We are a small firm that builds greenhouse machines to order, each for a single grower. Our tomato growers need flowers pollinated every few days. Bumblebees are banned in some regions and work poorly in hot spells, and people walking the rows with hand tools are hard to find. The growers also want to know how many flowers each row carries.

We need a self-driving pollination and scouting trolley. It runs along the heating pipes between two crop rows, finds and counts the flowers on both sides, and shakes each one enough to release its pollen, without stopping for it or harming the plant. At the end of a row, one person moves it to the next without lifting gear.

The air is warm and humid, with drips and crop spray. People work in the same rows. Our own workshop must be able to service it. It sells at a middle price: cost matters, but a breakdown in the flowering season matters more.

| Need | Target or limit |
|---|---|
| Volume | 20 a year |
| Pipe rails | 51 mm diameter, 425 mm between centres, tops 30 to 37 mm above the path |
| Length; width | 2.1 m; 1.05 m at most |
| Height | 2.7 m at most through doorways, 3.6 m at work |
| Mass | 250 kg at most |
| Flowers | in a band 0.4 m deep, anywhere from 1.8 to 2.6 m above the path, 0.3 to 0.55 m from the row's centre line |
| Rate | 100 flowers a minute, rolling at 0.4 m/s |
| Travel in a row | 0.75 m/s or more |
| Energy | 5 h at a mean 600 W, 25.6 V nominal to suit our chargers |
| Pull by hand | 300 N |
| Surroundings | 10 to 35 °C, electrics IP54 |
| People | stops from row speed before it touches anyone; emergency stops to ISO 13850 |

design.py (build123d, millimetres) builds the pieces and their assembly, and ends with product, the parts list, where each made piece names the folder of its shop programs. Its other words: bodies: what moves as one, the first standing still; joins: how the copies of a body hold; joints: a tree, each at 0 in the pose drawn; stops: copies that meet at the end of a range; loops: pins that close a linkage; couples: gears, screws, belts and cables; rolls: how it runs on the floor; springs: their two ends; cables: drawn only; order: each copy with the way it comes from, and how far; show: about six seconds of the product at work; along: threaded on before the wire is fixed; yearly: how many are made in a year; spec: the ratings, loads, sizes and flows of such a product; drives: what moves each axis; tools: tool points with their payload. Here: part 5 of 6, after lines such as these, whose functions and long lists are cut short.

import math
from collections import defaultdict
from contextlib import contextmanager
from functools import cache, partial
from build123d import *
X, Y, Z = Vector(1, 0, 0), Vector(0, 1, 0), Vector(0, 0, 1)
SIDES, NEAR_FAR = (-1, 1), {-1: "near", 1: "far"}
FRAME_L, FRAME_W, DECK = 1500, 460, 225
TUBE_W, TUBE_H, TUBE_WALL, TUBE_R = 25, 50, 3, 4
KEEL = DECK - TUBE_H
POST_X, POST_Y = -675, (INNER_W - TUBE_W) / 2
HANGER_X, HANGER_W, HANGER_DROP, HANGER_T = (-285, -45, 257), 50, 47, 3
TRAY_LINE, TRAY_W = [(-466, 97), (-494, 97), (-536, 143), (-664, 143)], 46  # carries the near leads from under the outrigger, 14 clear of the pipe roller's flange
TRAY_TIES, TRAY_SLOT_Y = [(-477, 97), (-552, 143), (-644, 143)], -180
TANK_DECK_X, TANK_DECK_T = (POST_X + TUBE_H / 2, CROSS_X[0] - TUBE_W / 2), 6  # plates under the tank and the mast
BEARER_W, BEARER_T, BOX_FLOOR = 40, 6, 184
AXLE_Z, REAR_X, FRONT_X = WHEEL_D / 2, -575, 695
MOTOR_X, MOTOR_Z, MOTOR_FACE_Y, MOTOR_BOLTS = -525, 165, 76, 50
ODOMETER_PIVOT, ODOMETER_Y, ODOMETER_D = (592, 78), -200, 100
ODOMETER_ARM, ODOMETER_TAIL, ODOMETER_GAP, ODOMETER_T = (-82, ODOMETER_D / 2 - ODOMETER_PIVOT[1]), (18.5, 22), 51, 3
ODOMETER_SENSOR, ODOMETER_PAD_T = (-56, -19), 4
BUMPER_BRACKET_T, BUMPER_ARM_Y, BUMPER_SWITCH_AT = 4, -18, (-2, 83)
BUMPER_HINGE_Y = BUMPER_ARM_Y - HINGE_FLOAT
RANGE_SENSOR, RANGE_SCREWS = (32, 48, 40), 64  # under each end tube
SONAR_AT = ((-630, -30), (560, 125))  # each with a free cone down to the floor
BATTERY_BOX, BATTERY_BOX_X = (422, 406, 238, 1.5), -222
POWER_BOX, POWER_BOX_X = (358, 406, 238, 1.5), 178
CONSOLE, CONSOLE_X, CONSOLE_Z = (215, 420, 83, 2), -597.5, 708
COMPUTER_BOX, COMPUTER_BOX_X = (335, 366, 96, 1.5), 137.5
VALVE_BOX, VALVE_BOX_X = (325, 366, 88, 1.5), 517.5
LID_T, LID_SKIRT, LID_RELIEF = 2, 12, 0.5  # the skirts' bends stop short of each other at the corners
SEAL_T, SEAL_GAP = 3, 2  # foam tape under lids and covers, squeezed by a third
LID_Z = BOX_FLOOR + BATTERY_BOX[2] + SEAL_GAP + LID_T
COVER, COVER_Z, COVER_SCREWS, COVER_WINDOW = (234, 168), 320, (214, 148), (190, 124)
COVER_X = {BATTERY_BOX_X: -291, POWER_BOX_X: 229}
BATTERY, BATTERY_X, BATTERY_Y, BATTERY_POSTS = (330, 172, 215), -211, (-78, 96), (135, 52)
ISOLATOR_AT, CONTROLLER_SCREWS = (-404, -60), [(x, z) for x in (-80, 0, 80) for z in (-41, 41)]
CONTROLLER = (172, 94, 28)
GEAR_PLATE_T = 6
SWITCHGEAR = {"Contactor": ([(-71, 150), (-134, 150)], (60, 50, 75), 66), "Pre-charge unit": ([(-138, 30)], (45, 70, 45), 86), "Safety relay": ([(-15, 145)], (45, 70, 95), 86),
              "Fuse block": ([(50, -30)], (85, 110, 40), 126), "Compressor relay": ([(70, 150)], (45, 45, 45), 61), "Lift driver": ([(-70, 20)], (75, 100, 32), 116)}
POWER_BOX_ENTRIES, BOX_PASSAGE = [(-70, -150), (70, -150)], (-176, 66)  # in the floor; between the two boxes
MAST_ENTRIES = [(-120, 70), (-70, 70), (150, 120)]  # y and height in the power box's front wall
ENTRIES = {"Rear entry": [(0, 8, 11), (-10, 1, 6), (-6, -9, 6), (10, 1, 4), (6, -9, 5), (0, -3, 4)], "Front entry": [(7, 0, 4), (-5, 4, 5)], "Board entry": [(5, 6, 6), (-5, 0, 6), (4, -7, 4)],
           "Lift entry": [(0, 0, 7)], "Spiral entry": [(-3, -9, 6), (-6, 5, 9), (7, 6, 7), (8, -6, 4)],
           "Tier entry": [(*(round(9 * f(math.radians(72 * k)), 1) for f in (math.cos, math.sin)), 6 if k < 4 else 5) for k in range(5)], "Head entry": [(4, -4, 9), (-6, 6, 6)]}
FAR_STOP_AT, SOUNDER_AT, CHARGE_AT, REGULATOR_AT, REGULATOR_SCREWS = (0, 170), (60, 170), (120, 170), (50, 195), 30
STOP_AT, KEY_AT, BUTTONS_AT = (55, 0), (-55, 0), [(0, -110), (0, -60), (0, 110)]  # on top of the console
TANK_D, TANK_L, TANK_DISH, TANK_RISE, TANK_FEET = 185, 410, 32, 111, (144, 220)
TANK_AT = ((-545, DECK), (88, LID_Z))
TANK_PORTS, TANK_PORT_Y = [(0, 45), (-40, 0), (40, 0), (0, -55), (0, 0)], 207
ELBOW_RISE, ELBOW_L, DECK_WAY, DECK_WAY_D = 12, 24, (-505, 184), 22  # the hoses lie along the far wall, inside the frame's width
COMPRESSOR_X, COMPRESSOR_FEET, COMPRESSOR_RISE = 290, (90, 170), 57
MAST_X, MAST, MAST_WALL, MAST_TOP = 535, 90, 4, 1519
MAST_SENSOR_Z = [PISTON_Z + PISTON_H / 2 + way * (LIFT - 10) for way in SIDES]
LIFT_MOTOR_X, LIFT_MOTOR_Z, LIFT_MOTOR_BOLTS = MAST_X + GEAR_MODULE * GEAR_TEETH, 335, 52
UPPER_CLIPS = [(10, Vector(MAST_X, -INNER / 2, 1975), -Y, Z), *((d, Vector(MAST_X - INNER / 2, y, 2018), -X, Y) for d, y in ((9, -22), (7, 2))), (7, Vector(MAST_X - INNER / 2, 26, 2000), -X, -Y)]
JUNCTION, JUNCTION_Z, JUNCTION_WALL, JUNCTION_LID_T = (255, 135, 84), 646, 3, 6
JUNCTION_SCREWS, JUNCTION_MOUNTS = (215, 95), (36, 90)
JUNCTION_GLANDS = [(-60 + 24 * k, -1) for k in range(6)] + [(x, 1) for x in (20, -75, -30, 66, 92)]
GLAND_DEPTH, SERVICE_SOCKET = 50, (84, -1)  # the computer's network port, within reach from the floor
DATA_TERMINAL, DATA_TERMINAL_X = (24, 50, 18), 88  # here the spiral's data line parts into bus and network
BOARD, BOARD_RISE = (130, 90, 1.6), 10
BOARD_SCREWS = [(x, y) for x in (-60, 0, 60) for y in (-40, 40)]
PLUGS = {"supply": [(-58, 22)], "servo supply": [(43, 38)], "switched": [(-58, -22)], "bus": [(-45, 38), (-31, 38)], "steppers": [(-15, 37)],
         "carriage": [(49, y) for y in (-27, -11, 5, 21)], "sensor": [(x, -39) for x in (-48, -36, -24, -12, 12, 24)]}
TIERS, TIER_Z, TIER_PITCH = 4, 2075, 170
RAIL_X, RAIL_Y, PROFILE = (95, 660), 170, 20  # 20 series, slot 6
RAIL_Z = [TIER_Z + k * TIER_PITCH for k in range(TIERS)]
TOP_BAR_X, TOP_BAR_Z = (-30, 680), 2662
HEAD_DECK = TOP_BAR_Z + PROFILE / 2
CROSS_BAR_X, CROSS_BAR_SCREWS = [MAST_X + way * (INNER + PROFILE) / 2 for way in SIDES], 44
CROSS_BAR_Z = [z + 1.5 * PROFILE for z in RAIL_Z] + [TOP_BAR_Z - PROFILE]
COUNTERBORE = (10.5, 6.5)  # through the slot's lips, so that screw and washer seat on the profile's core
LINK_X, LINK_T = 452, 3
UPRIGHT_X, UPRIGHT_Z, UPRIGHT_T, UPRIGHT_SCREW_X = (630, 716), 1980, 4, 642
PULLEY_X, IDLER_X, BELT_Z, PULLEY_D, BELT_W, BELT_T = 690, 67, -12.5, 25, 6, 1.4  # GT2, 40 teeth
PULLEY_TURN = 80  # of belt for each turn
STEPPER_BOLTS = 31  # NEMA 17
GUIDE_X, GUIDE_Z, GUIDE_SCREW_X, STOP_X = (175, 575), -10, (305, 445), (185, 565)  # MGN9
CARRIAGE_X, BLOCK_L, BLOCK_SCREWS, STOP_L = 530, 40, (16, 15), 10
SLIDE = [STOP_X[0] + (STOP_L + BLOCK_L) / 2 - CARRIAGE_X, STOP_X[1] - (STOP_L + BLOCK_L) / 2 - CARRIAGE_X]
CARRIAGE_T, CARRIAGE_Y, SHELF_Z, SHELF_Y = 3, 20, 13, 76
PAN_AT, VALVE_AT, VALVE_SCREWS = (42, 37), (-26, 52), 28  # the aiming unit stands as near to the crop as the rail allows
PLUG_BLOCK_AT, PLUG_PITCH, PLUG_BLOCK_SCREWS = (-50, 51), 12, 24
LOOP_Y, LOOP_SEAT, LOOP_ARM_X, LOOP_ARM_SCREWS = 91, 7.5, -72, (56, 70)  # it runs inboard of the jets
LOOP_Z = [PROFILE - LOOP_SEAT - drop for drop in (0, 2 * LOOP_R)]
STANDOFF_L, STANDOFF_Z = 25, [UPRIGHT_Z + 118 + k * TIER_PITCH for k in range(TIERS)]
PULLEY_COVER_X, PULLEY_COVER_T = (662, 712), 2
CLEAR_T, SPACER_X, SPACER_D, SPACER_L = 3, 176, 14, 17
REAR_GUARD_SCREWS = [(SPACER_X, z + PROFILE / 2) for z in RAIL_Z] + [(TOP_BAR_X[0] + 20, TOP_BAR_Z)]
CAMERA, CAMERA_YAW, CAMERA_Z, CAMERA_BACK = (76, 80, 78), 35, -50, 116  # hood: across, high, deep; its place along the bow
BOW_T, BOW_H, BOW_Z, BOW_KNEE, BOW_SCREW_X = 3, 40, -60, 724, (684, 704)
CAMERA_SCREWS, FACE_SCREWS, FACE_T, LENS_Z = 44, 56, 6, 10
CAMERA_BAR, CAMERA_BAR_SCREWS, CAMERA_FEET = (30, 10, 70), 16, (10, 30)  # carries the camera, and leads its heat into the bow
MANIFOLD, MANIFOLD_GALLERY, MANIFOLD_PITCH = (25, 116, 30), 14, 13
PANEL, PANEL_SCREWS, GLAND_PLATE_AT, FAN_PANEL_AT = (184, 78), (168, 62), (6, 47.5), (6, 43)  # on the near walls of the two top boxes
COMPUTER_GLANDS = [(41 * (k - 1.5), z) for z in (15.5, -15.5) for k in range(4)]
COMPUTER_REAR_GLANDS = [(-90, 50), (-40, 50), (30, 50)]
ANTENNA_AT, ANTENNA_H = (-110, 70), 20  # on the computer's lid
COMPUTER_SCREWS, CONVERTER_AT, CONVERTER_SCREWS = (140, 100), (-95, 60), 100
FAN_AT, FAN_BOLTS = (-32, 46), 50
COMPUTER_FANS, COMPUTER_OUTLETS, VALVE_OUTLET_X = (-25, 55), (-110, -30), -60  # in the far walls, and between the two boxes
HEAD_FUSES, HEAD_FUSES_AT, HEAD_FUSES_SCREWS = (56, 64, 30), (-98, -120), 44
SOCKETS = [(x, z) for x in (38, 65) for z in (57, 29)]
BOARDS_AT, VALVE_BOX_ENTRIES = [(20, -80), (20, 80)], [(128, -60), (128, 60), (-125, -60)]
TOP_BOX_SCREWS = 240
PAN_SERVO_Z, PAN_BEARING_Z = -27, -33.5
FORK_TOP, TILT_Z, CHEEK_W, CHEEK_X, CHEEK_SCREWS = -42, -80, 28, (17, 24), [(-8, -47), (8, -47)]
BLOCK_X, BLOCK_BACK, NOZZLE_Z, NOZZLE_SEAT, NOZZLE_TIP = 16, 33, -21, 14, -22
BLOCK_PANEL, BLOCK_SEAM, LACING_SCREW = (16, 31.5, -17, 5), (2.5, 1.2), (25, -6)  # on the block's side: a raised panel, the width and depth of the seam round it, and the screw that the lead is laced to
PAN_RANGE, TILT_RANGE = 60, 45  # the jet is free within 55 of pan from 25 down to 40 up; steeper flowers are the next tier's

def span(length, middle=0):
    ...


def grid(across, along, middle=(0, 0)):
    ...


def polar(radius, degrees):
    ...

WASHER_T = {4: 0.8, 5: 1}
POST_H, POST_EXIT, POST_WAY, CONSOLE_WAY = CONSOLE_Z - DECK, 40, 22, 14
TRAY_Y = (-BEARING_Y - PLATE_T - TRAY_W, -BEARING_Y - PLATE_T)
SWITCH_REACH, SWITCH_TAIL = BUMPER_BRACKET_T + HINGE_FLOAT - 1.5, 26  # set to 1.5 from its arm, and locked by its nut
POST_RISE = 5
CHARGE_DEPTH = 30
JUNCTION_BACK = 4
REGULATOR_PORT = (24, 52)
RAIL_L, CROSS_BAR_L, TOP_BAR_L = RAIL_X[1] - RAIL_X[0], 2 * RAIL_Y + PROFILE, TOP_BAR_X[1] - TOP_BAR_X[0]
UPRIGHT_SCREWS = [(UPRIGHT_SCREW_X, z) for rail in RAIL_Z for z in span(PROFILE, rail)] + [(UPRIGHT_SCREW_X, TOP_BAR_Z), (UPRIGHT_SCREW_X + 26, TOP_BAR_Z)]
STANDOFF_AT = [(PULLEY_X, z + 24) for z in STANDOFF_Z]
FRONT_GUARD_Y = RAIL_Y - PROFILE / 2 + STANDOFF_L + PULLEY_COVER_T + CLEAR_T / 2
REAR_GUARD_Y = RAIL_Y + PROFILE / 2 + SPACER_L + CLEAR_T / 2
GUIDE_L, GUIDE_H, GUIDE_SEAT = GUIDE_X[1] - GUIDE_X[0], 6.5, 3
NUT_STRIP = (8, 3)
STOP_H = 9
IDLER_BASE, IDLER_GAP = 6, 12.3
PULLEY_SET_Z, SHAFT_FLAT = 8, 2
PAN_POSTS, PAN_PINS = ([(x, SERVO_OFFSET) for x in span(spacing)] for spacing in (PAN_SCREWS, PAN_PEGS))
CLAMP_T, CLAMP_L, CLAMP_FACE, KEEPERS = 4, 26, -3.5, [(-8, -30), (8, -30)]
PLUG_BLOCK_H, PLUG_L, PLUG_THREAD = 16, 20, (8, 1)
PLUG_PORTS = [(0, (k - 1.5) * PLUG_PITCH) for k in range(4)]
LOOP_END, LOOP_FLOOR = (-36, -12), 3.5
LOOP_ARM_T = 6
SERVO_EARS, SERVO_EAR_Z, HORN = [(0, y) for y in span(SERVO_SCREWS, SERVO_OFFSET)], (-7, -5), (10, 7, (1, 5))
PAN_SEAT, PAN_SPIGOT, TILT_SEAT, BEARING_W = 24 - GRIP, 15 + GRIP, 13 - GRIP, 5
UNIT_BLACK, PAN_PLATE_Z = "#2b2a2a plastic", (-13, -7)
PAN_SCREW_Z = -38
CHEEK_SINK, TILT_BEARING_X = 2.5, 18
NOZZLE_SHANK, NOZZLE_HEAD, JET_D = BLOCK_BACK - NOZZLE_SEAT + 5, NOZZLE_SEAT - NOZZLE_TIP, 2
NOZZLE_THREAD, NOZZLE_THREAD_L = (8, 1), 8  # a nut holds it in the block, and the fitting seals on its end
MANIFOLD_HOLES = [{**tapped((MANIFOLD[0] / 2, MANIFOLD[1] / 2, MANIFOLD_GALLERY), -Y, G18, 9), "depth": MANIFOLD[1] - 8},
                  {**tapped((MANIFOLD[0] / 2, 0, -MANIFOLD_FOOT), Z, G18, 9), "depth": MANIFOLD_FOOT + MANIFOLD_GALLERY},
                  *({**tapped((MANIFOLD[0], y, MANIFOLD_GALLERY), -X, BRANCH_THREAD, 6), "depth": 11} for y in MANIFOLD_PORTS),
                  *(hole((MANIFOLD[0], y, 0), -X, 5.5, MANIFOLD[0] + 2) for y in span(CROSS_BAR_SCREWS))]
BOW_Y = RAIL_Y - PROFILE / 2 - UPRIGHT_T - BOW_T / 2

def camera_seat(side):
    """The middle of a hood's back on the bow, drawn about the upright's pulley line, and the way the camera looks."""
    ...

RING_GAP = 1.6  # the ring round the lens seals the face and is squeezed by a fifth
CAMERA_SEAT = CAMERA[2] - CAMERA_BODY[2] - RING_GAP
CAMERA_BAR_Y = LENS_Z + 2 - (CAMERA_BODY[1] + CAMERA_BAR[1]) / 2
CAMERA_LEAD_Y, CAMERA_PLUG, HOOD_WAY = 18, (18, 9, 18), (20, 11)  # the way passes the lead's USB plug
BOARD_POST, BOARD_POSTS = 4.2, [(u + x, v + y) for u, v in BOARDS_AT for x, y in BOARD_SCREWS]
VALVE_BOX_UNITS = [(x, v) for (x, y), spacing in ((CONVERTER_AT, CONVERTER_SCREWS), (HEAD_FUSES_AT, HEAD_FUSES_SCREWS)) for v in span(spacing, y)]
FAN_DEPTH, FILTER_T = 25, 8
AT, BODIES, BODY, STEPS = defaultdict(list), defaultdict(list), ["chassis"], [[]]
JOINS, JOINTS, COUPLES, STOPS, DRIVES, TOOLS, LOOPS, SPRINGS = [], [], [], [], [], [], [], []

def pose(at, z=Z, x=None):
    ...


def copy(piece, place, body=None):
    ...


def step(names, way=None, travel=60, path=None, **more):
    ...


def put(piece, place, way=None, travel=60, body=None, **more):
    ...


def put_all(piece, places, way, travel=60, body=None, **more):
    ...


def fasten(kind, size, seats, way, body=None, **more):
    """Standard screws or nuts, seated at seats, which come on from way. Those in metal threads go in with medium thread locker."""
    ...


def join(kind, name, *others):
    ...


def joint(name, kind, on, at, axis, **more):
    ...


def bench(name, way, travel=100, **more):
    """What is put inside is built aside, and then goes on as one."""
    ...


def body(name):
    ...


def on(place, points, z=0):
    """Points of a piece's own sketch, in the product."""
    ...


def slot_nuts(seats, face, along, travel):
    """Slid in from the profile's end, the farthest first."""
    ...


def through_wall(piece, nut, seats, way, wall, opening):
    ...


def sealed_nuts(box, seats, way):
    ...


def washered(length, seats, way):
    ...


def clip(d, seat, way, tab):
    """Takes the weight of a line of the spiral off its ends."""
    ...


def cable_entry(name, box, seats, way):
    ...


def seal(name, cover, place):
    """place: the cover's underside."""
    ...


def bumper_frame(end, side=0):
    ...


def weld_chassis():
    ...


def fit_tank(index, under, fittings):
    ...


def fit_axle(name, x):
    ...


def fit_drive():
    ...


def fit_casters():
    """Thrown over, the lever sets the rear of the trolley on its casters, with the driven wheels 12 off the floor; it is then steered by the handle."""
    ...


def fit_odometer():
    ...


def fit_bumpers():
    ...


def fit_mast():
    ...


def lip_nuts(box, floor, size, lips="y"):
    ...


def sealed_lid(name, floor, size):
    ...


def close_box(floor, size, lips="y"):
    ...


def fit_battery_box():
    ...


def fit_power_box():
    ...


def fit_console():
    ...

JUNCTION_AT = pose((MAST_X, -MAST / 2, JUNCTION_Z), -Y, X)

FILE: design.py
def fit_junction_box():
    back = JUNCTION_AT
    with bench("junction box", -Y):
        join("glue", put("Junction box", back), put("Data terminal", back * Pos(DATA_TERMINAL_X, 0, JUNCTION_WALL), -Y, 90))
        for way in SIDES:
            through_wall("Gland", "Gland nut", on(back, [(x, way * JUNCTION[1] / 2) for x, w in JUNCTION_GLANDS if w == way], GLAND_DEPTH), Z * way, JUNCTION_WALL, -Y)
        through_wall("Service socket", "Gland nut", on(back, [(SERVICE_SOCKET[0], -JUNCTION[1] / 2)], GLAND_DEPTH), -Z, JUNCTION_WALL, -Y)
    fasten("Button screw", (4, 8), on(back, grid(*JUNCTION_MOUNTS), JUNCTION_BACK), -Y)
    put("IO board", back * Pos(0, 0, JUNCTION_WALL + BOARD_RISE), -Y, 80)
    fasten("Tapping screw", (2.9, 9.5), on(back, BOARD_SCREWS, JUNCTION_WALL + BOARD_RISE + BOARD[2]), -Y)
    put("Junction lid", back * Pos(0, 0, JUNCTION[2]), -Y)
    fasten("Tapping screw", (4.2, 16), on(back, grid(*JUNCTION_SCREWS), JUNCTION[2] + 3), -Y)


def servo(place, case_body, horn_body, way):
    case, horn = step([copy("Servo", place, case_body), copy("Servo horn", place, horn_body)], way, 36)
    return [case, horn]

def fit_aiming_unit(unit, n, carriage_piece, carrier):
    """unit: the frame at the top of the pan axis. The housing is screwed to the carriage before the fork covers its screws."""
    slide, pan, tilt = f"slide {n}", f"pan {n}", f"tilt {n}"
    point, right, back = lambda *p: (unit * Pos(*p)).position, unit.x_axis.direction, unit.y_axis.direction
    housing = put("Pan housing", unit, body=slide)
    pan_servo = servo(unit * pose((0, 0, PAN_SERVO_Z), -Z, -X), slide, pan, Z)
    fasten("Tapping screw", (2.2, 6.5), on(unit, SERVO_EARS, PAN_SERVO_Z - SERVO_EAR_Z[0]), Z, slide)
    put(carriage_piece, carrier, Z, 20, slide)
    fasten("Cap screw", (3, 16), on(unit, PAN_POSTS, PAN_PLATE_Z[0]), -Z, slide)
    seat = unit * Pos(0, 0, PAN_BEARING_Z)
    outer, inner = step([copy("Pan bearing outer", seat, slide), copy("Pan bearing inner", seat, pan)], -Z, 15)
    fork = put("Swivel fork", unit, -Z, 15, pan)
    fasten("Cap screw", (2.5, 12), [point(0, 0, PAN_SCREW_Z)], -Z, pan)
    join("press", outer, housing)
    join("press", inner, fork)
    pivot = unit * Pos(0, 0, TILT_Z)
    with bench(f"block {n}", right, 50), body(tilt):
        block = put("Tilt block", pivot)
        join("press", block, put("Insert", pose(point(TILT_BEARING_X, 0, TILT_Z), right), right, 10))  # set with heat
        tilt_servo = servo(pivot * pose((-BLOCK_X, 0, 0), -X, Z), tilt, pan, -right)
        fasten("Tapping screw", (2.2, 6.5), [point(-BLOCK_X - SERVO_EAR_Z[1], y, TILT_Z) for _, y in SERVO_EARS], -right)
        nozzle = put("Nozzle", pose(point(0, NOZZLE_SEAT, TILT_Z + NOZZLE_Z), -back), -back, 40)
        fasten("Thin nut", NOZZLE_THREAD, [point(0, BLOCK_BACK, TILT_Z + NOZZLE_Z)], back)
        put("Nozzle fitting", pose(point(0, NOZZLE_SEAT + NOZZLE_SHANK, TILT_Z + NOZZLE_Z), back), back, 15)
    fasten("Cap screw", (2.5, 8), [point(-CHEEK_X[1], 0, TILT_Z)], -right, pan)
    cheek = put("Fork cheek", unit, right, 15, pan)
    fasten("Tapping screw", (2.9, 13), [point(CHEEK_X[1] - CHEEK_SINK, y, z) for y, z in CHEEK_SCREWS], right, pan)
    fasten("Tapping screw", (2.2, 6.5), [(pivot * Pos(BLOCK_X, *LACING_SCREW)).position], right, tilt)
    seat = pose(point(TILT_BEARING_X, 0, TILT_Z), right)
    join("press", cheek, step([copy("Tilt bearing outer", seat, pan), copy("Tilt bearing inner", seat, tilt)], right, 15)[0])
    fasten("Cap screw", (4, 10), [point(TILT_BEARING_X + BEARING_W, 0, TILT_Z)], right, tilt)
    joint(pan, "hinge", slide, point(0, 0, PAN_BEARING_Z), Z, range=[-PAN_RANGE, PAN_RANGE])
    joint(tilt, "hinge", pan, pivot.position, -right, range=[-TILT_RANGE, TILT_RANGE])
    DRIVES.extend({"joint": name, "by": parts, "rated": 0.4, "peak": 1.1, "speed": 400} for name, parts in ((pan, pan_servo), (tilt, tilt_servo)))
    TOOLS.append({"on": nozzle, "at": list(point(0, NOZZLE_TIP, TILT_Z + NOZZLE_Z)), "payload_kg": 0})


def module_number(tier, side):
    return 2 * tier + (side > 0) + 1


def rail_frame(tier, side):
    """Gives points from x, the distance inboard and the height over the rail's middle."""
    return lambda x, y=0, z=0: Vector(x, side * (RAIL_Y - y), RAIL_Z[tier] + z)


def fit_slide(tier, side):
    n, spot, inward, half = module_number(tier, side), rail_frame(tier, side), Y * -side, PROFILE / 2
    slide = f"slide {n}"
    put("Rail", Pos(spot(RAIL_X[0])))
    put("Nut strip", pose(spot(GUIDE_X[0], half - 1.8 - NUT_STRIP[1] / 2, GUIDE_Z), inward, X), X, RAIL_L)
    slot_nuts([spot(x, 0, PROFILE) for x in CROSS_BAR_X], Z, X, 200)
    slot_nuts([spot(SPACER_X, -half, half)], -inward, -X, 100)
    slot_nuts([spot(LINK_X, half, half)] * (tier == TIERS - 1) + [spot(UPRIGHT_SCREW_X, half, z) for z in span(PROFILE)], inward, X, 220)
    if tier == TIERS - 1:
        put("Top link", pose(spot(LINK_X, half + LINK_T / 2, half) + Y * LINK_T / 2, -Y, X), inward, 20)
        fasten("Button screw", (5, 8), [spot(LINK_X, half + LINK_T, half)], inward)
    _, block = step([copy("Guide rail", pose(spot(GUIDE_X[0], half, GUIDE_Z), inward, X)), copy("Guide block", pose(spot(CARRIAGE_X, half, GUIDE_Z), inward, X), slide)], inward)
    fasten("Cap screw", (3, 8), [spot(x, half + GUIDE_SEAT, GUIDE_Z) for x in GUIDE_SCREW_X], inward)
    stops = put_all("Slide stop", [pose(spot(x, half, GUIDE_Z), inward, X) for x in STOP_X], inward, 20)
    fasten("Countersunk screw", (3, 14), [spot(x, half + STOP_H, GUIDE_Z) for x in STOP_X], inward)
    put("Idler bracket", Pos(spot(RAIL_X[0])), -X)
    fasten("Button screw", (5, 16), [spot(RAIL_X[0] - IDLER_BASE, 0, z) for z in span(PROFILE)], -X)
    axle = pose(spot(IDLER_X, 0, BELT_Z), inward)
    step([copy("Idler sleeve", axle), copy("Idler", axle, f"idler {n}")], -X)
    fasten("Button screw", (5, 30), [spot(IDLER_X, -half, BELT_Z)], -inward)
    fasten("Lock nut", 5, [spot(IDLER_X, half, BELT_Z)], inward)
    carrier, hand = pose(spot(CARRIAGE_X), Z, X * -side), -side
    with body(slide):
        with bench(f"carriage {n}", inward):
            shelf = lambda x, y, z=0: carrier * Pos(x * hand, y, SHELF_Z + z)
            fit_aiming_unit(shelf(*PAN_AT), n, "Right carriage" if side < 0 else "Left carriage", carrier)
            for piece, at, spacing in (("Valve", VALVE_AT, VALVE_SCREWS), ("Plug block", PLUG_BLOCK_AT, PLUG_BLOCK_SCREWS)):
                put(piece, shelf(*at), -Z)
                fasten("Button screw", (3, 8), on(shelf(*at), [(0, y) for y in span(spacing)], CARRIAGE_T), Z)
            put_all("Plug", [pose(p, -Z) for p in on(shelf(*PLUG_BLOCK_AT), PLUG_PORTS, -PLUG_BLOCK_H)], -Z, 15)
            with bench(f"chain arm {n}", -Z):
                put("Chain arm", shelf(LOOP_ARM_X, 0, -SHELF_Z))
                end = spot(CARRIAGE_X + LOOP_ARM_X, LOOP_Y, LOOP_Z[1])
                put("Chain end", pose(end, -Z), Z)
                fasten("Countersunk screw", (5, 16), [end - Z * (LOOP_SEAT - LOOP_FLOOR)], Z)
                fasten("Lock nut", 5, [end - Z * (LOOP_SEAT + LOOP_ARM_T)], -Z)
            fasten("Tapping screw", (3.5, 13), [shelf(LOOP_ARM_X, y, CARRIAGE_T).position for y in LOOP_ARM_SCREWS], Z)
        put("Belt clamp", carrier, -Z)
        fasten("Washer", 4, [spot(CARRIAGE_X + x, CLAMP_FACE, z) for x, z in KEEPERS], -inward)
        fasten("Tapping screw", (3.5, 9.5), [spot(CARRIAGE_X + x, CLAMP_FACE - WASHER_T[4], z) for x, z in KEEPERS], -inward)
        for z, more, length in ((BLOCK_SCREWS[1] / 2, 0, 6), (-BLOCK_SCREWS[1] / 2, CLAMP_T, 10)):
            fasten("Cap screw", (3, length), [spot(x, CARRIAGE_Y + CARRIAGE_T + more, GUIDE_Z + z) for x in span(BLOCK_SCREWS[0], CARRIAGE_X)], inward)
    joint(slide, "slide", "lift", spot(CARRIAGE_X, 15, GUIDE_Z), X, range=SLIDE)
    joint(f"idler {n}", "hinge", "lift", axle.position, Y)
    STOPS.extend({"joint": slide, "at": at, "between": [block, stop]} for at, stop in zip(SLIDE, stops))


def fit_cross_bars(level):
    """Each is laid against its face of the mast and bolted there; the rear ones of the tiers carry the energy chains' fixed ends, and the top ones turn their whole slot up."""
    z, up = CROSS_BAR_Z[level], 1 if level < TIERS else -1
    for way, x in zip(SIDES, CROSS_BAR_X):
        with bench(f"cross bar {2 * level + (way > 0) + 1}", X * way if level < TIERS else Z):
            put("Cross bar", pose((x, 0, z), Z * up, Y * way * up))
            for side in SIDES:
                if level == TIERS:
                    slot_nuts([Vector(x, side * RAIL_Y, z + PROFILE / 2)], Z, Y * side, 20)
                elif way < 0:
                    end = rail_frame(level, side)(x, LOOP_Y, LOOP_Z[0])
                    slot_nuts([end + Z * LOOP_SEAT], -Z, Y * side, 110)
                    put("Chain end", Pos(end), -Z, 20)
                    fasten("Countersunk screw", (5, 8), [end + Z * (LOOP_SEAT - LOOP_FLOOR)], -Z)
        seats = lambda out: [Vector(x + way * (PROFILE / 2 + out), y, z) for y in span(CROSS_BAR_SCREWS)]
        if level == 0 and way > 0:
            fit_manifold()
            fasten("Cap screw", (5, 55), seats(MANIFOLD[0]), X)
        else:
            washered(25, seats(-COUNTERBORE[1]), X * way)


MANIFOLD_AT = Vector(CROSS_BAR_X[1] + PROFILE / 2, 0, CROSS_BAR_Z[0])


def fit_manifold():
    with bench("manifold", X):
        put("Manifold", Pos(MANIFOLD_AT))
        seat = lambda h: pose(MANIFOLD_AT + Vector(h["at"]), -Vector(h["along"]))
        put("Blanking plug", seat(MANIFOLD_HOLES[0]), Y, 15)
        put("Feed fitting", seat(MANIFOLD_HOLES[1]), -Z, 15)
        put_all("Branch fitting", [seat(h) for h in MANIFOLD_HOLES[2:10]], X, 15)


def fit_tiers():
    corners = lambda z: [Vector(x, side * RAIL_Y, z) for x in CROSS_BAR_X for side in SIDES]
    for tier in range(TIERS):
        fit_cross_bars(tier)
        for side in SIDES:
            with bench(f"slide {module_number(tier, side)}", Y * side, 140):
                fit_slide(tier, side)
        washered(20, corners(CROSS_BAR_Z[tier] + PROFILE / 2 - COUNTERBORE[1]), Z)
    fit_cross_bars(TIERS)
    for side in SIDES:
        with bench(f"{NEAR_FAR[side]} top bar", Z):
            spot, inward = lambda x, y=0, z=0: Vector(x, side * (RAIL_Y - y), TOP_BAR_Z + z), Y * -side
            put("Top bar", Pos(spot(TOP_BAR_X[0])))
            slot_nuts([spot(REAR_GUARD_SCREWS[-1][0], -PROFILE / 2)], -inward, -X, 40)
            slot_nuts([spot(x, PROFILE / 2) for x in (LINK_X, *(x for x, _ in UPRIGHT_SCREWS[-2:]))], inward, X, 250)
            slot_nuts([spot(x, 0, PROFILE / 2) for box in (COMPUTER_BOX_X, VALVE_BOX_X) for x in span(TOP_BOX_SCREWS, box)], Z, X, TOP_BAR_L)
    washered(20, corners(HEAD_DECK - COUNTERBORE[1]), Z)


def upright_frame(y):
    """For flat pieces drawn in x and z about the pulley line, with their underside at y."""
    return pose((PULLEY_X, y, UPRIGHT_Z), -Y, X)


def fit_upright(side):
    inward, face = Y * -side, RAIL_Y - PROFILE / 2
    wall = lambda points, y: [Vector(x, side * y, z) for x, z in points]
    fasten("Button screw", (5, 8), wall([(LINK_X, TOP_BAR_Z)], face - LINK_T), inward)
    put("Upright", upright_frame(side * (face - UPRIGHT_T / 2) + UPRIGHT_T / 2), X, 120)
    washered(10, wall(UPRIGHT_SCREWS, face - UPRIGHT_T), inward)


def fit_steppers(side):
    inward = Y * -side
    for tier in range(TIERS):
        n, spot = module_number(tier, side), rail_frame(tier, side)
        name, face = f"stepper {n}", pose(spot(PULLEY_X, PROFILE / 2 + UPRIGHT_T, BELT_Z), -inward, X)
        motor = step([copy("Stepper", face), copy("Stepper shaft", face, name)], inward, 30)
        fasten("Button screw", (3, 8), on(face, grid(STEPPER_BOLTS, STEPPER_BOLTS), UPRIGHT_T), -inward)
        seat = pose(spot(PULLEY_X, 0, BELT_Z), -inward, X)
        put("Pulley", seat, -inward, 25, name)
        fasten("Set screw", (3, 6), on(seat, [(SHAFT_FLAT + 6, 0)], PULLEY_SET_Z), X, name)
        joint(name, "hinge", "lift", seat.position, Y)
        COUPLES.extend({"follows": hinge, "drive": f"slide {n}", "ratio": -360 / PULLEY_TURN, "cable": True} for hinge in (name, f"idler {n}"))
        DRIVES.append({"joint": f"slide {n}", "by": motor, "rated": 25, "peak": 35, "speed": 500})  # 0.45 N m on a pitch radius of 12.7


def camera_frame(tier, side):
    seat, _, look = camera_seat(side)
    return pose(seat + Vector(PULLEY_X, 0, RAIL_Z[tier] + CAMERA_Z), look, Z.cross(look))


def fit_cameras(tier):
    with bench(f"camera bow {tier + 1}", X, 150):
        put("Camera bow", Pos(PULLEY_X, 0, RAIL_Z[tier] + BOW_Z))
        for side in SIDES:
            back = camera_frame(tier, side)
            look = back.z_axis.direction
            with bench(f"hood {module_number(tier, side)}", look):
                put("Camera hood", back)
                put("Hood grommet", back * Pos(0, CAMERA_LEAD_Y), -look, 15)
            fasten("Tapping screw", (3.5, 13), on(back, [(x, BOW_Z - CAMERA_Z) for x in span(CAMERA_SCREWS)], -BOW_T), -look)
            bar = back * Pos(0, CAMERA_BAR_Y)
            with bench(f"camera {module_number(tier, side)}", look):
                put("Camera bar", bar)
                put("Camera", back * Pos(0, LENS_Z + 2, CAMERA_SEAT), Z)
                fasten("Cap screw", (3, 14), [on(bar, [(0, -CAMERA_BAR[1] / 2)], CAMERA_SEAT + z)[0] for z in CAMERA_FEET], -Z)
            fasten("Button screw", (4, 10), on(bar, [(x, 0) for x in span(CAMERA_BAR_SCREWS)], -BOW_T), -look)
            put("Lens ring", back * Pos(0, LENS_Z + 2, CAMERA[2] - RING_GAP / 2), look)
            put("Camera face", back * Pos(0, 0, CAMERA[2]), look)
            fasten("Tapping screw", (2.9, 13), on(back, [(x, -14) for x in span(FACE_SCREWS)], CAMERA[2] + 3), look)
    for side in SIDES:
        fasten("Button screw", (4, 8), [Vector(x, side * (BOW_Y - BOW_T / 2), RAIL_Z[tier] + BOW_Z) for x in BOW_SCREW_X], Y * -side, path=[Y * -side * 80])


def top_box_shell(piece, size, x):
    floor = Pos(x, 0, HEAD_DECK)
    box = put(piece, floor)
    lip_nuts(box, floor, size, "x")
    return box, floor, pose((x, -size[1] / 2, HEAD_DECK), -Y, X)


def fit_filter(foot, way, fan, t=COMPUTER_BOX[3]):
    """foot: the point under it at the foot of the wall, which faces way."""
    seat = pose(foot + Z * FAN_AT[1], way, Z.cross(way))
    if fan:
        put("Fan", seat * Pos(0, 0, -t), -way, 20)
    put("Fan filter", seat, way, 20)
    fasten("Button screw", (4, 16), on(seat, grid(FAN_BOLTS, FAN_BOLTS), FILTER_T), way)
    if not fan:
        fasten("Lock nut", 4, on(seat, grid(FAN_BOLTS, FAN_BOLTS), -t), -way, path=[way * -30])


def shut_top_box(name, floor, size, antennas=()):
    washered(8, on(floor, grid(TOP_BOX_SCREWS, 2 * RAIL_Y), size[3]), Z)
    with bench(f"{name.lower()} lid", Z):
        sealed_lid(name, floor, size)
        for seat in on(floor, antennas, size[2] + SEAL_GAP + LID_T):
            through_wall("Antenna", "Gland nut", [seat], Z, LID_T, -Z)
    close_box(floor, size, "x")


def fit_top_boxes():
    t = COMPUTER_BOX[3]
    with bench("computer box", Z):
        box, floor, near = top_box_shell("Computer box", COMPUTER_BOX, COMPUTER_BOX_X)
        plate = near * Pos(*GLAND_PLATE_AT, SEAL_GAP)
        sealed_nuts(box, on(plate, grid(*PANEL_SCREWS), -SEAL_GAP), -Y)
        with bench("gland plate", -Y):
            seal("Gland plate seal", put("Gland plate", plate), plate)
            through_wall("Split gland", "Split gland nut", on(plate, COMPUTER_GLANDS, LID_T), -Y, LID_T, Y)
        fasten("Button screw", (4, 8), on(plate, grid(*PANEL_SCREWS), LID_T), -Y)
        through_wall("Gland", "Gland nut", [Vector(COMPUTER_BOX_X - COMPUTER_BOX[0] / 2, y, HEAD_DECK + z) for y, z in COMPUTER_REAR_GLANDS], -X, t, Z)
        for foot in on(floor, [(x, COMPUTER_BOX[1] / 2) for x in COMPUTER_FANS]):
            fit_filter(foot, Y, True)
        for foot in on(floor, [(COMPUTER_BOX[0] / 2, y) for y in COMPUTER_OUTLETS]):
            fit_filter(foot, X, False)
        put("Computer", floor * Pos(20, 50, t), Z, 110)
        fasten("Button screw", (4, 8), on(floor, grid(*COMPUTER_SCREWS, (20, 50))), -Z)
    shut_top_box("Computer", floor, COMPUTER_BOX, [ANTENNA_AT])
    with bench("valve box", Z):
        box, floor, near = top_box_shell("Valve box", VALVE_BOX, VALVE_BOX_X)
        join("press", box, *put_all("Board post", [Pos(p) for p in on(floor, BOARD_POSTS)], -Z, 15))
        cable_entry("Tier entry", box, on(floor, VALVE_BOX_ENTRIES[:2]), Z)
        cable_entry("Head entry", box, on(floor, VALVE_BOX_ENTRIES[2:]), Z)
        put("Fan panel", Pos(near.position + Y * t), path=[Y * 12, Z * 100])
        fasten("Button screw", (4, 10), on(near, grid(*PANEL_SCREWS, FAN_PANEL_AT)), -Y)
        fasten("Lock nut", 4, on(near, grid(*PANEL_SCREWS, FAN_PANEL_AT), -t - LID_T), Y, path=[Y * 30])
        through_wall("Socket", "Gland nut", on(near, SOCKETS), -Y, t + LID_T, Z)
        fit_filter(on(near, [(FAN_AT[0], 0)])[0], -Y, True, t + LID_T)
        fit_filter(on(floor, [(VALVE_OUTLET_X, VALVE_BOX[1] / 2)])[0], Y, False)
        put("Converter", floor * Pos(*CONVERTER_AT, t), Z, 110)
        put("Head fuse block", floor * Pos(*HEAD_FUSES_AT, t), Z, 110)
        fasten("Button screw", (4, 8), on(floor, VALVE_BOX_UNITS), -Z)
        put_all("IO board", [floor * Pos(*board, BOARD_RISE) for board in BOARDS_AT], Z, 110)
        fasten("Button screw", (3, 8), on(floor, BOARD_POSTS, BOARD_RISE + BOARD[2]), Z)
    shut_top_box("Valve", floor, VALVE_BOX)


def fit_guards():
    face = RAIL_Y - PROFILE / 2
    for side in SIDES:
        out = Y * side
        put_all("Hex spacer", [pose((x, side * face, z), out) for x, z in STANDOFF_AT], out, 15)
        put("Pulley cover", upright_frame(side * (face + STANDOFF_L + PULLEY_COVER_T / 2) + PULLEY_COVER_T / 2), out)
        put_all("Guard spacer", [pose((x, side * (face + PROFILE), z), out) for x, z in REAR_GUARD_SCREWS], out)
    put("Front guard", Pos(PULLEY_X, 0, UPRIGHT_Z), X, 300)
    put("Rear guard", Pos(SPACER_X, 0, TIER_Z), -X, 300)
    for side in SIDES:
        fasten("Button screw", (4, 12), [Vector(x, side * (FRONT_GUARD_Y + CLEAR_T / 2), z) for x, z in STANDOFF_AT], Y * side)
        fasten("Button screw", (5, 25), [Vector(x, side * (REAR_GUARD_Y + CLEAR_T / 2), z) for x, z in REAR_GUARD_SCREWS], Y * side)


def fit_head():
    for place in UPPER_CLIPS:
        clip(*place)
    fit_tiers()
    for side in SIDES:
        fit_upright(side)
        fit_steppers(side)
    for tier in range(TIERS):
        fit_cameras(tier)
    fit_top_boxes()
    fit_guards()


weld_chassis()
put_all("Sonar", [Pos(*p, DECK) for p in SONAR_AT], Z, 40)
put("Deck grommet", Pos(*DECK_WAY, DECK - TANK_DECK_T), Z, 15)
fit_tank(0, TANK_DECK_T, [("Tank fitting", X), ("Relief valve", X), ("Tank fitting", -Z), ("Drain cock", X), ("Tank plug", X)])
fit_drive()
fit_casters()
fit_battery_box()
fit_power_box()
fit_mast()
fit_odometer()
fit_axle("front axle", FRONT_X)
fit_bumpers()
fit_console()
fit_junction_box()


# ---------------------------------------------------------------- Cables and hoses
# Rails
#   25.6 V unswitched: two batteries in series, 60 A main fuse, isolator, first bank of the fuse block (16 mm2). Its fuses: charging socket 30 A, computer 5 A, safety relay 2 A, base board 5 A.
#   25.6 V switched: two contactors in series (80 A), second bank. Its fuses: drive controller 40 A (35 A peak, two cores of 6 mm2), lift driver 15 A (1.5 mm2), compressor relay 20 A (2.5 mm2), and by the spiral the head 25 A (4 mm2).
#       On reset the first contactor closes on no load, the pre-charge unit bridges the second through 1 ohm (26 A at most) for 0.5 s, and the second closes on the 2 V that are left.
#       The head's own fuse block: converter 15 A (1.5 mm2), and each head board 7.5 A (0.75 mm2) for four steppers (0.65 A each, 1.5 A a phase), four valves (0.13 A each) and the fan.
#   7.4 V: converter, 30 A (4 mm2), second bank of the head's fuse block, 15 A (1.5 mm2) to each head board, and there 3 A for each carriage's two servos (1.8 A each at stall).
# Data: the computer is master of two RS-485 buses, each terminated at both ends, and its radio's antenna stands on its lid
#   Head bus: computer, near head board, far head board. Base bus: computer, the spiral's data line (four shielded pairs, for constant flexing), data terminal, base board, lift driver, drive controller.
#   Two more pairs of the data line bring Ethernet down to the data terminal, and on to the service socket under the box on the mast.
# Loads; supply cables carry both poles
#   Drive motor: drive controller, by 3 x 4 mm2 (20 A rated) and a second cable for brake, Hall sensors and the release lever's switch. The brake closes without power. Its safety encoder: safety relay.
#   Lift motor with its encoder: lift driver. Compressor: compressor relay, whose coil the base board switches through the pressure sensor's own 8 bar contact.
#   Steppers: their own drivers, on one chain of power and RS-485 a side. Valve, pan and tilt servo of each carriage: a head board, through the energy chain and the plug block.
#   Cameras (one USB cable each) and two fans: computer. Sonars, odometer, mast switches, pressure sensor and dump valve: base board in the box on the mast.
#   Two stop buttons, key, reset, four bumper switches and two range sensors: safety relay. It drops both contactors and the pre-charge unit, each by a safe output of its own, and resets only
#       if all three mirror contacts have closed; either contactor alone cuts the drive and lets the brake fall. The computer stays on, and has the base board vent the head.
# Travel: 0.85 m/s on the pipes, whose tops lie 30 to 37 above the path (others need ramp shoes), and 0.5 m/s where the sonars see the path.
#   The leading range sensor's fields are corridors 1040 wide: 55 beyond the bumpers on each side, from 139 ahead of the sensor, and well inside the row's stands and hoops at 800 from the middle.
#   Its stop field is 1.5 m long: from 0.85 m/s on wet pipe (0.4 m/s2) the trolley runs 0.17 m in the 0.2 s until the brake holds and 0.91 m braking, and stands with its front guard 0.17 m short.
#   Anything in the warning field, 3 m long, starts the sounder and slows it to 0.1 m/s by the controller's slow input; if that fails, the stop field still stops it in time.
#   Only when the safety encoder has shown 0.1 m/s or less for 2.5 s, longer than a skid lasts, does the relay choose the short stop field of 0.4 m; any faster, and the long one is back.
#   From 0.1 m/s it stands after 32 of the bumper's 39. Key and reset held together let it creep away from a pressed bumper; with the brake lever over it is pushed by hand, and the drive stays off.
# Air: braided hose from the compressor, polyamide tube at the tanks' 8 bar, polyurethane 10 x 7 and 6 x 4 behind the regulator, and coiled polyamide 4 x 3 from valve to nozzle. Each tank has its own relief valve.
#   The regulator is set to 5 bar. The boards stagger the pulses so that two valves at most are open; each 2 mm nozzle then has 3.0 bar, 128 l/min and 1.1 N, and one alone 3.2 bar.
#   A flower's five pulses of 16 ms take 0.17 l: the compressor keeps up with 160 flowers a minute, and the tanks hold 350 more above 5 bar.
CABLES = []
RED, DARK, GREY, BLUE, ORANGE = "#b02a25 rubber", "#141416 rubber", "#a9adb2 rubber", "#2b78b5 plastic", "#c98a1e plastic"


def run(on_body, d, *corners):
    """Points along straight runs, with each corner rounded to three diameters and more."""
    corners = [Vector(c) for c in corners]
    ways = [(b - a).normalized() for a, b in zip(corners, corners[1:])]
    points = [(corners[0], ways[0])]
    for corner, before, after in zip(corners[1:], ways, ways[1:]):
        back = 3.2 * d * math.tan(math.radians(before.get_angle(after)) / 2)
        points += [(corner - before * back, before), (corner + after * back, after)]
    points.append((corners[-1], ways[-1]))
    points = [p for p, last in zip(points, [None, *points]) if not last or (p[0] - last[0]).length > 1]
    return [[on_body, [round(v, 2) for v in p], [round(v, 3) for v in way]] for p, way in points]


def cable(d, finish, *runs):
    CABLES.append({"d": d, "finish": finish, "through": [point for part in runs for point in part]})


def lead(d, finish, *corners):
    cable(d, finish, run(BODY[-1], d, *corners))


def tie(d, finish, place, length, width, turns):
    """Binds lines that run along z of place into a bundle."""
    r, half, points = width / 2, (length - width) / 2, []
    for k in range(6 * turns + 1):
        end, angle = (1, 90 * (k % 6) - 90) if k % 6 < 3 else (-1, 90 * (k % 6) - 180)
        at = Vector(*polar(r, angle), d * (k / 6 - turns / 2)) + X * end * half
        way = (place * Pos(at + Vector(polar(1, angle + 90)))).position - (place * Pos(at)).position
        points.append([BODY[-1], [round(v, 2) for v in (place * Pos(at)).position], [round(v, 3) for v in way]])
    cable(d, finish, points)


def terminal(name, x=0, y=0, k=0):
    """A point on top of a piece of switchgear, and one above it from which its lead comes down."""
    middles, (_, _, height), _ = SWITCHGEAR[name]
    top = Vector(POWER_BOX_X + middles[k][0] + x, middles[k][1] + y, BOX_FLOOR + POWER_BOX[3] + GEAR_PLATE_T + height)
    return lambda z: [Vector(top.X, top.Y, z), top]


def passage(y, z, d):
    """From beside the batteries into the power box."""
    v, w = BOX_PASSAGE[0] + y, BOX_FLOOR + BOX_PASSAGE[1] + z
    return [(-60, min(v, BATTERY_Y[0] - (BATTERY[1] + d) / 2 - 1), w), (-28, v, w), (12, v, w)]


def floor_entry(name, k, high, low):
    (x, y), (u, v, _) = POWER_BOX_ENTRIES[name == "Front entry"], ENTRIES[name][k]
    return [(POWER_BOX_X + x + u, y + v, z) for z in (high, low)]


def mast_entry(name, k, inside, outside):
    (y, z), (v, w, _) = MAST_ENTRIES[("Board entry", "Lift entry", "Spiral entry").index(name)], ENTRIES[name][k]
    return [(x, y + v, BOX_FLOOR + z + w) for x in (inside, outside)]


def roof_entry(name, box, k, *heights):
    (x, y), (u, v, _) = VALVE_BOX_ENTRIES[box], ENTRIES[name][k]
    return [Vector(VALVE_BOX_X + x + u, y + v, HEAD_DECK + z) for z in heights]


TRAY, UNDERPASS, BUNDLE_AT = KEEL - HANGER_DROP + HANGER_T, 102, (72, -179, 140)


def along_hangers(y, z, over=160):
    """Rearward: over the caster lever's shaft, and under the outrigger where that is lowered."""
    return [(0, y, z), (-300, y, z), (-332, y, over), (-366, y, over), (-402, y, UNDERPASS)]


def past_rear_axle(y, d):
    """Rearward, lying on the cable tray."""
    rise, (_, foot, crest, end) = (HANGER_T + d) / 2 + 0.5, TRAY_LINE
    return [(-440, y, foot[1] + rise), (foot[0] + rise / 2 + 1, y, foot[1] + rise), (crest[0] + rise / 2 + 1, y, crest[1] + rise), (end[0] - 14, y, end[1] + rise)]


def tank_port(tank, k, out):
    return Vector(TANK_AT[tank][0] + TANK_PORTS[k][0], TANK_PORT_Y + out, TANK_AT[tank][1] + TANK_RISE + TANK_PORTS[k][1])

def wire_power():
    lug = BOX_FLOOR + BATTERY_BOX[3] + BATTERY[2] + POST_RISE + 5
    (rear, front), near, far = span(2 * BATTERY_POSTS[0], BATTERY_X), BATTERY_Y[0] + BATTERY_POSTS[1], BATTERY_Y[1] - BATTERY_POSTS[1]
    (x, y), block = ISOLATOR_AT, lambda x, y: terminal("Fuse block", x, y)
    lead(8, RED, (front - 32, near, lug), (front - 70, near, lug), (front - 70, far, lug), (front - 32, far, lug))
    lead(8, RED, (rear + 48, near, lug + 3), (rear + 80, near, lug + 3), (rear + 80, y - 30, lug), (rear, y - 30, lug), (x + 10, y, lug - 1))
    way = passage(1.5, -10, 8)
    lead(8, RED, (x, y, LID_Z - 36), (x, y, way[0][2]), (x, *way[0][1:]), *way, (50, -165, 240), (70, -75, 275), *block(-28, -34)(275))
    way = passage(9.5, -4.5, 8)
    lead(8, DARK, (rear + 32, far, lug), (rear + 110, far, lug), (rear + 150, -130, lug), (rear + 170, -178, lug), (rear + 190, -170, 340), (rear + 200, *way[0][1:]), *way, (36, -160, 248), (50, -60, 290), *block(-28, -18)(290))
    first, second, charge = partial(terminal, "Contactor"), partial(terminal, "Contactor", k=1), partial(terminal, "Pre-charge unit")
    for start, end, high, d in ((block(-28, 20), first(14, -8), 318, 8), (first(-4, -8), second(2, -8), 298, 8), (second(-16, -8), block(-14, 36), 329, 8), (block(-14, 4), terminal("Lift driver", 20), 270, 6),
                                (second(9, -10), charge(10, 14), 284, 5), (second(-22, -10), charge(-10, 14), 284, 5), (block(30, 16), terminal("Compressor relay"), 290, 6),
                                (terminal("Safety relay", -14, 11), first(12, 8), 302, 4), (terminal("Safety relay", -14, 20), second(20, 8), 312, 4), (terminal("Safety relay", -14, -9), charge(0, -10), 346, 4),
                                (block(0, 20), terminal("Safety relay", 12, -18), 305, 4), (terminal("Safety relay", -12, -18), terminal("Lift driver", 0, 30), 302, 4)):
        lead(d, RED if d > 4 else GREY, *start(high)[::-1], *end(high))
    socket = Vector(POWER_BOX_X + CHARGE_AT[0], POWER_BOX[1] / 2 - CHARGE_DEPTH, BOX_FLOOR + CHARGE_AT[1])
    lead(8, RED, socket, socket - Y * 40, *block(30, 0)(socket.Z))
    controller = lambda y, z: [Vector(COVER_X[BATTERY_BOX_X] + x, y - 191, COVER_Z + z) for x in (CONTROLLER[0] / 2, CONTROLLER[0] / 2 + 40)]
    for core, start, way, end, high in ((RED, controller(5, 30), passage(5.5, 10, 6), block(-10, -34), 305), (DARK, controller(7, 15), passage(10.5, 4, 6), block(-10, -18), 315)):
        lead(6, core, *start, *way, (30, -150, high - 30), (40, -90, high), *end(high))
    motor = lambda y: [(MOTOR_X + 38, y, UNDERPASS), Vector(MOTOR_X, y, MOTOR_Z) + (X * 40).rotate(Axis.Y, 60)]
    for k, d, start, way, lane, y in ((0, 11, controller(0, -26), passage(-8.5, -3, 11), -171, -50), (1, 6, controller(3, -8), passage(-2, 11, 6), -180.5, -80)):
        lead(d, DARK, *start, *way, (62, *way[-1][1:]), *floor_entry("Rear entry", k, way[-1][2], TRAY + d / 2), *along_hangers(lane, TRAY + d / 2), *motor(y))
    lead(4, GREY, *controller(-6, 4), *passage(-8.5, 8, 4), (30, -184, 262), (30, -170, 360), *terminal("Safety relay", -12, 2)(360))
    lead(4, GREY, *controller(-6, -12), *passage(1, 4, 4), (26, -175, 254), (26, -60, 254), *terminal("Lift driver", -20, -30)(254))
    lead(4, GREY, *terminal("Safety relay", -5, 4)(380)[::-1], *floor_entry("Rear entry", 5, 380, 145), (40, -186, 142), (20, -186, TRAY + 2), *along_hangers(-186, TRAY + 2, 152)[:-1], (-392, -186, 96), *motor(-110))
    lead(7, DARK, *terminal("Lift driver", 20, -25)(254)[::-1], (170, -88, 254), (280, -88, 254), *mast_entry("Lift entry", 0, 320, 440), (470, -110, 250), (590, -110, 250), (590, -110, LIFT_MOTOR_Z - 30), (LIFT_MOTOR_X - 24, -110, LIFT_MOTOR_Z - 23))
    way = mast_entry("Spiral entry", 0, 320, 388)
    lead(6, DARK, *terminal("Compressor relay", 12, -3)(way[0][2])[::-1], *way, (388, 190, way[0][2]), (388, 190, 508), (388, 70, 508), (COMPRESSOR_X + 54, 70, 508))
    way, sensor = mast_entry("Spiral entry", 3, 320, 375), tank_port(1, 4, 48) - Z * 3
    lead(4, GREY, *terminal("Compressor relay", 12, 8)(way[0][2])[::-1], *way, (375, 213, way[0][2]), (375, 213, 460), (170, 222, 460), sensor + Y * 22, sensor)


def wire_stop_circuit():
    relay = lambda x, y: terminal("Safety relay", x, y)
    for (x, z), depth, place in ((FAR_STOP_AT, 42, relay(0, 18)), (SOUNDER_AT, CHARGE_DEPTH, relay(12, 18))):
        contact = Vector(POWER_BOX_X + x, POWER_BOX[1] / 2 - depth, BOX_FLOOR + z)
        lead(4, GREY, *place(318)[::-1], (contact.X, 130, 324), (contact.X, 130, contact.Z), contact)
    top = CONSOLE_Z + CONSOLE[2] + SEAL_GAP + LID_T
    buttons = [(STOP_AT, 42), (KEY_AT, 42), *((at, 38) for at in BUTTONS_AT)]
    contacts, grommet = [Vector(CONSOLE_X + x, y, top - depth) for (x, y), depth in buttons], DECK + POST_EXIT
    lead(6, RED, *relay(-2, -18)(338)[::-1], *floor_entry("Rear entry", 2, 338, 152), *along_hangers(-187.5, 152), *past_rear_axle(-187.5, 6)[:-1], (-664, -187.5, 148), (-712, -187.5, 192), (-712, -187.5, grommet), (-712, -150, grommet),
         (POST_X, -150, grommet), (POST_X, -POST_Y, grommet), (POST_X, -POST_Y, CONSOLE_Z + 24), contacts[0] - Z * 22, contacts[0])
    for a, b in zip(contacts, contacts[1:]):
        lead(4, GREY, a + X * 4, a + X * 4 - Z * 30, b - X * 4 - Z * 30, b - X * 4)

    def switch(end, side, shift):
        """From behind the end tube to the tail of a bumper switch."""
        (u, z), tail = BUMPER_SWITCH_AT, BUMPER_HINGE_Y - BUMPER_BRACKET_T - SWITCH_TAIL
        return [(bumper_frame(end, side) * Pos(x, tail + 7 + shift, h)).position for x, h in ((-62, 134), (u - 24, z + 14), (u - 5, z + 3))]

    eye = lambda end: [Vector(end * ((FRAME_L - TUBE_W - RANGE_SENSOR[0]) / 2 - back), 0, KEEL - 20) for back in (30, 0)]
    for end in SIDES:
        lead(4, DARK, *switch(end, -1, 2)[::-1], *switch(end, 1, 2))
    lead(4, GREY, *relay(3, -8)(344)[::-1], *floor_entry("Rear entry", 3, 344, 140), (70, -199.5, TRAY + 2), *along_hangers(-199.5, TRAY + 2), *past_rear_axle(-199.5, 4), *switch(-1, -1, -2))
    lead(5, GREY, *relay(-4, -8)(350)[::-1], *floor_entry("Rear entry", 4, 350, 144), (60, -190, 140), *along_hangers(-194, TRAY + 2.5), *past_rear_axle(-194, 5), (-690, -150, 156), *eye(-1))
    lead(4, GREY, *relay(12, -6)(366)[::-1], *floor_entry("Front entry", 0, 366, 160), (420, -125, 155), (660, -125, 155), *switch(1, -1, -2))
    lead(5, GREY, *relay(12, 4)(372)[::-1], *floor_entry("Front entry", 1, 372, 150), (420, -105, 150), (660, -105, 150), *eye(1))
    for x, z in TRAY_TIES:
        tie(2.4, DARK, pose((x, (TRAY_Y[0] - 2 + TRAY_SLOT_Y) / 2, z + 2), X), TRAY_SLOT_Y - TRAY_Y[0] + 3, 14, 2)


BOARD_TOP = JUNCTION_WALL + BOARD_RISE + BOARD[2]


def in_junction(x, y, depth=GLAND_DEPTH):
    return (JUNCTION_AT * Pos(x, y, depth)).position


def wire_base_board():
    sensors = PLUGS["sensor"]
    plugs = [sensors[0], *PLUGS["switched"], *sensors[1:], *PLUGS["supply"], PLUGS["bus"][1], PLUGS["carriage"][0]]

    def gland(k, out):
        """From so far outside a gland to its socket on the board; the plug's housing is clicked onto the crimped contacts inside the box."""
        (x, way), (u, v) = JUNCTION_GLANDS[k], plugs[k]
        inside = [] if abs(u - x) < 5 else [in_junction(x, 42 if way > 0 else -52)]
        return [in_junction(x, way * (JUNCTION[1] / 2 + out)), *inside, in_junction(u, v), in_junction(u, v, BOARD_TOP)]

    sensor = lambda z, out: (MAST_X - MAST / 2 - 20 - out, 0, z)
    sonar = lambda k, up: (*SONAR_AT[k], DECK + 18 + up)
    port = tank_port(1, 4, 48) + Z * 3
    hall = Vector(ODOMETER_PIVOT[0] + ODOMETER_SENSOR[0], ODOMETER_Y + ODOMETER_GAP / 2 + ODOMETER_T + 20, ODOMETER_PIVOT[1] + ODOMETER_SENSOR[1])
    valve = Vector(POWER_BOX_X + POWER_BOX[0] / 2 + REGULATOR_PORT[0], REGULATOR_AT[0], BOX_FLOOR + REGULATOR_AT[1] + 56)
    rear = [*along_hangers(-204.5, TRAY + 2), *past_rear_axle(-204.5, 4)[:-1], (-700, -204.5, 147), (-708, -150, 152), (-712, -50, 146), (-712, -50, 259)]
    lead(4, DARK, port, port + Y * 22, (170, 222, 466), (400, 213, 466), (430, 0, 480), (430, -95, 500), *gland(0, 78))
    lead(4, DARK, valve, valve + Z * 25, (440, -60, 460), *gland(1, 90))
    lead(4, DARK, sensor(MAST_SENSOR_Z[0], 0), sensor(MAST_SENSOR_Z[0], 20), (450, -70, 440), *gland(2, 100))
    lead(4, GREY, sonar(0, 0), sonar(0, 16), *rear[::-1], (320, -204.5, TRAY + 2), (380, -165, 150), (410, -150, 300), (440, -110, 490), *gland(3, 80))
    cable(4, DARK, run("odometer arm", 4, hall, hall + Y * 6), run("chassis", 4, (500, -135, 110), (425, -135, 140), (425, -135, 300), (450, -120, 478), *gland(4, 72)))
    lead(4, DARK, sonar(1, 0), sonar(1, 40), (586, 70, 320), (586, 60, 420), (586, -60, 460), *gland(5, 90))
    lead(4, DARK, sensor(MAST_SENSOR_Z[1], 0), sensor(MAST_SENSOR_Z[1], 16), sensor(800, 16), (465, -62, 756), (520, -70, 752), *gland(6, 38))
    lead(6, GREY, *terminal("Fuse block", 25, -34)(262)[::-1], *mast_entry("Board entry", 0, 300, 385), (385, -105, 700), (410, -95, 757), *gland(7, 44))
    lead(6, GREY, *terminal("Lift driver", 0, -30)(245)[::-1], (170, -122, 245), *mast_entry("Board entry", 1, 300, 380), (376, -120, 400), (376, -114, 710), (420, -116, 757), (470, -116, 757), *gland(8, 44))
    lead(4, GREY, *terminal("Compressor relay", -10, -6)(275)[::-1], (290, 100, 275), (290, -60, 275), *mast_entry("Board entry", 2, 310, 392), (394, -124, 690), (404, -128, 748), (560, -128, 748), *gland(9, 36))


COIL_R, COIL_Z, COIL_SPLIT = 118, (735, 790, 838, 945, 1107, 1344, 1644, 2000), 1500


def spiral(lift, inward=0):
    """Six turns round the mast, bunched at the bottom."""
    points, radius = [], COIL_R - inward
    for k in range(7, 8 * (len(COIL_Z) - 1) - 1):
        turn, part = divmod(k, 8)
        rise, angle = COIL_Z[turn + 1] - COIL_Z[turn], 45 * k - 90
        z = COIL_Z[turn] + rise * part / 8 + lift
        way = Vector(*polar(2 * math.pi * radius, angle + 90), rise).normalized()
        points.append(["lift" if z - lift > COIL_SPLIT else "chassis", [round(v, 2) for v in Vector(*polar(radius, angle), z) + X * MAST_X], [round(v, 3) for v in way]])
    return points


def plug(board, name, k=0, up=0):
    """A socket on one of the two head boards."""
    return Vector(VALVE_BOX_X, 0, HEAD_DECK + BOARD_RISE + BOARD[2] + up) + Vector(BOARDS_AT[board]) + Vector(PLUGS[name][k])
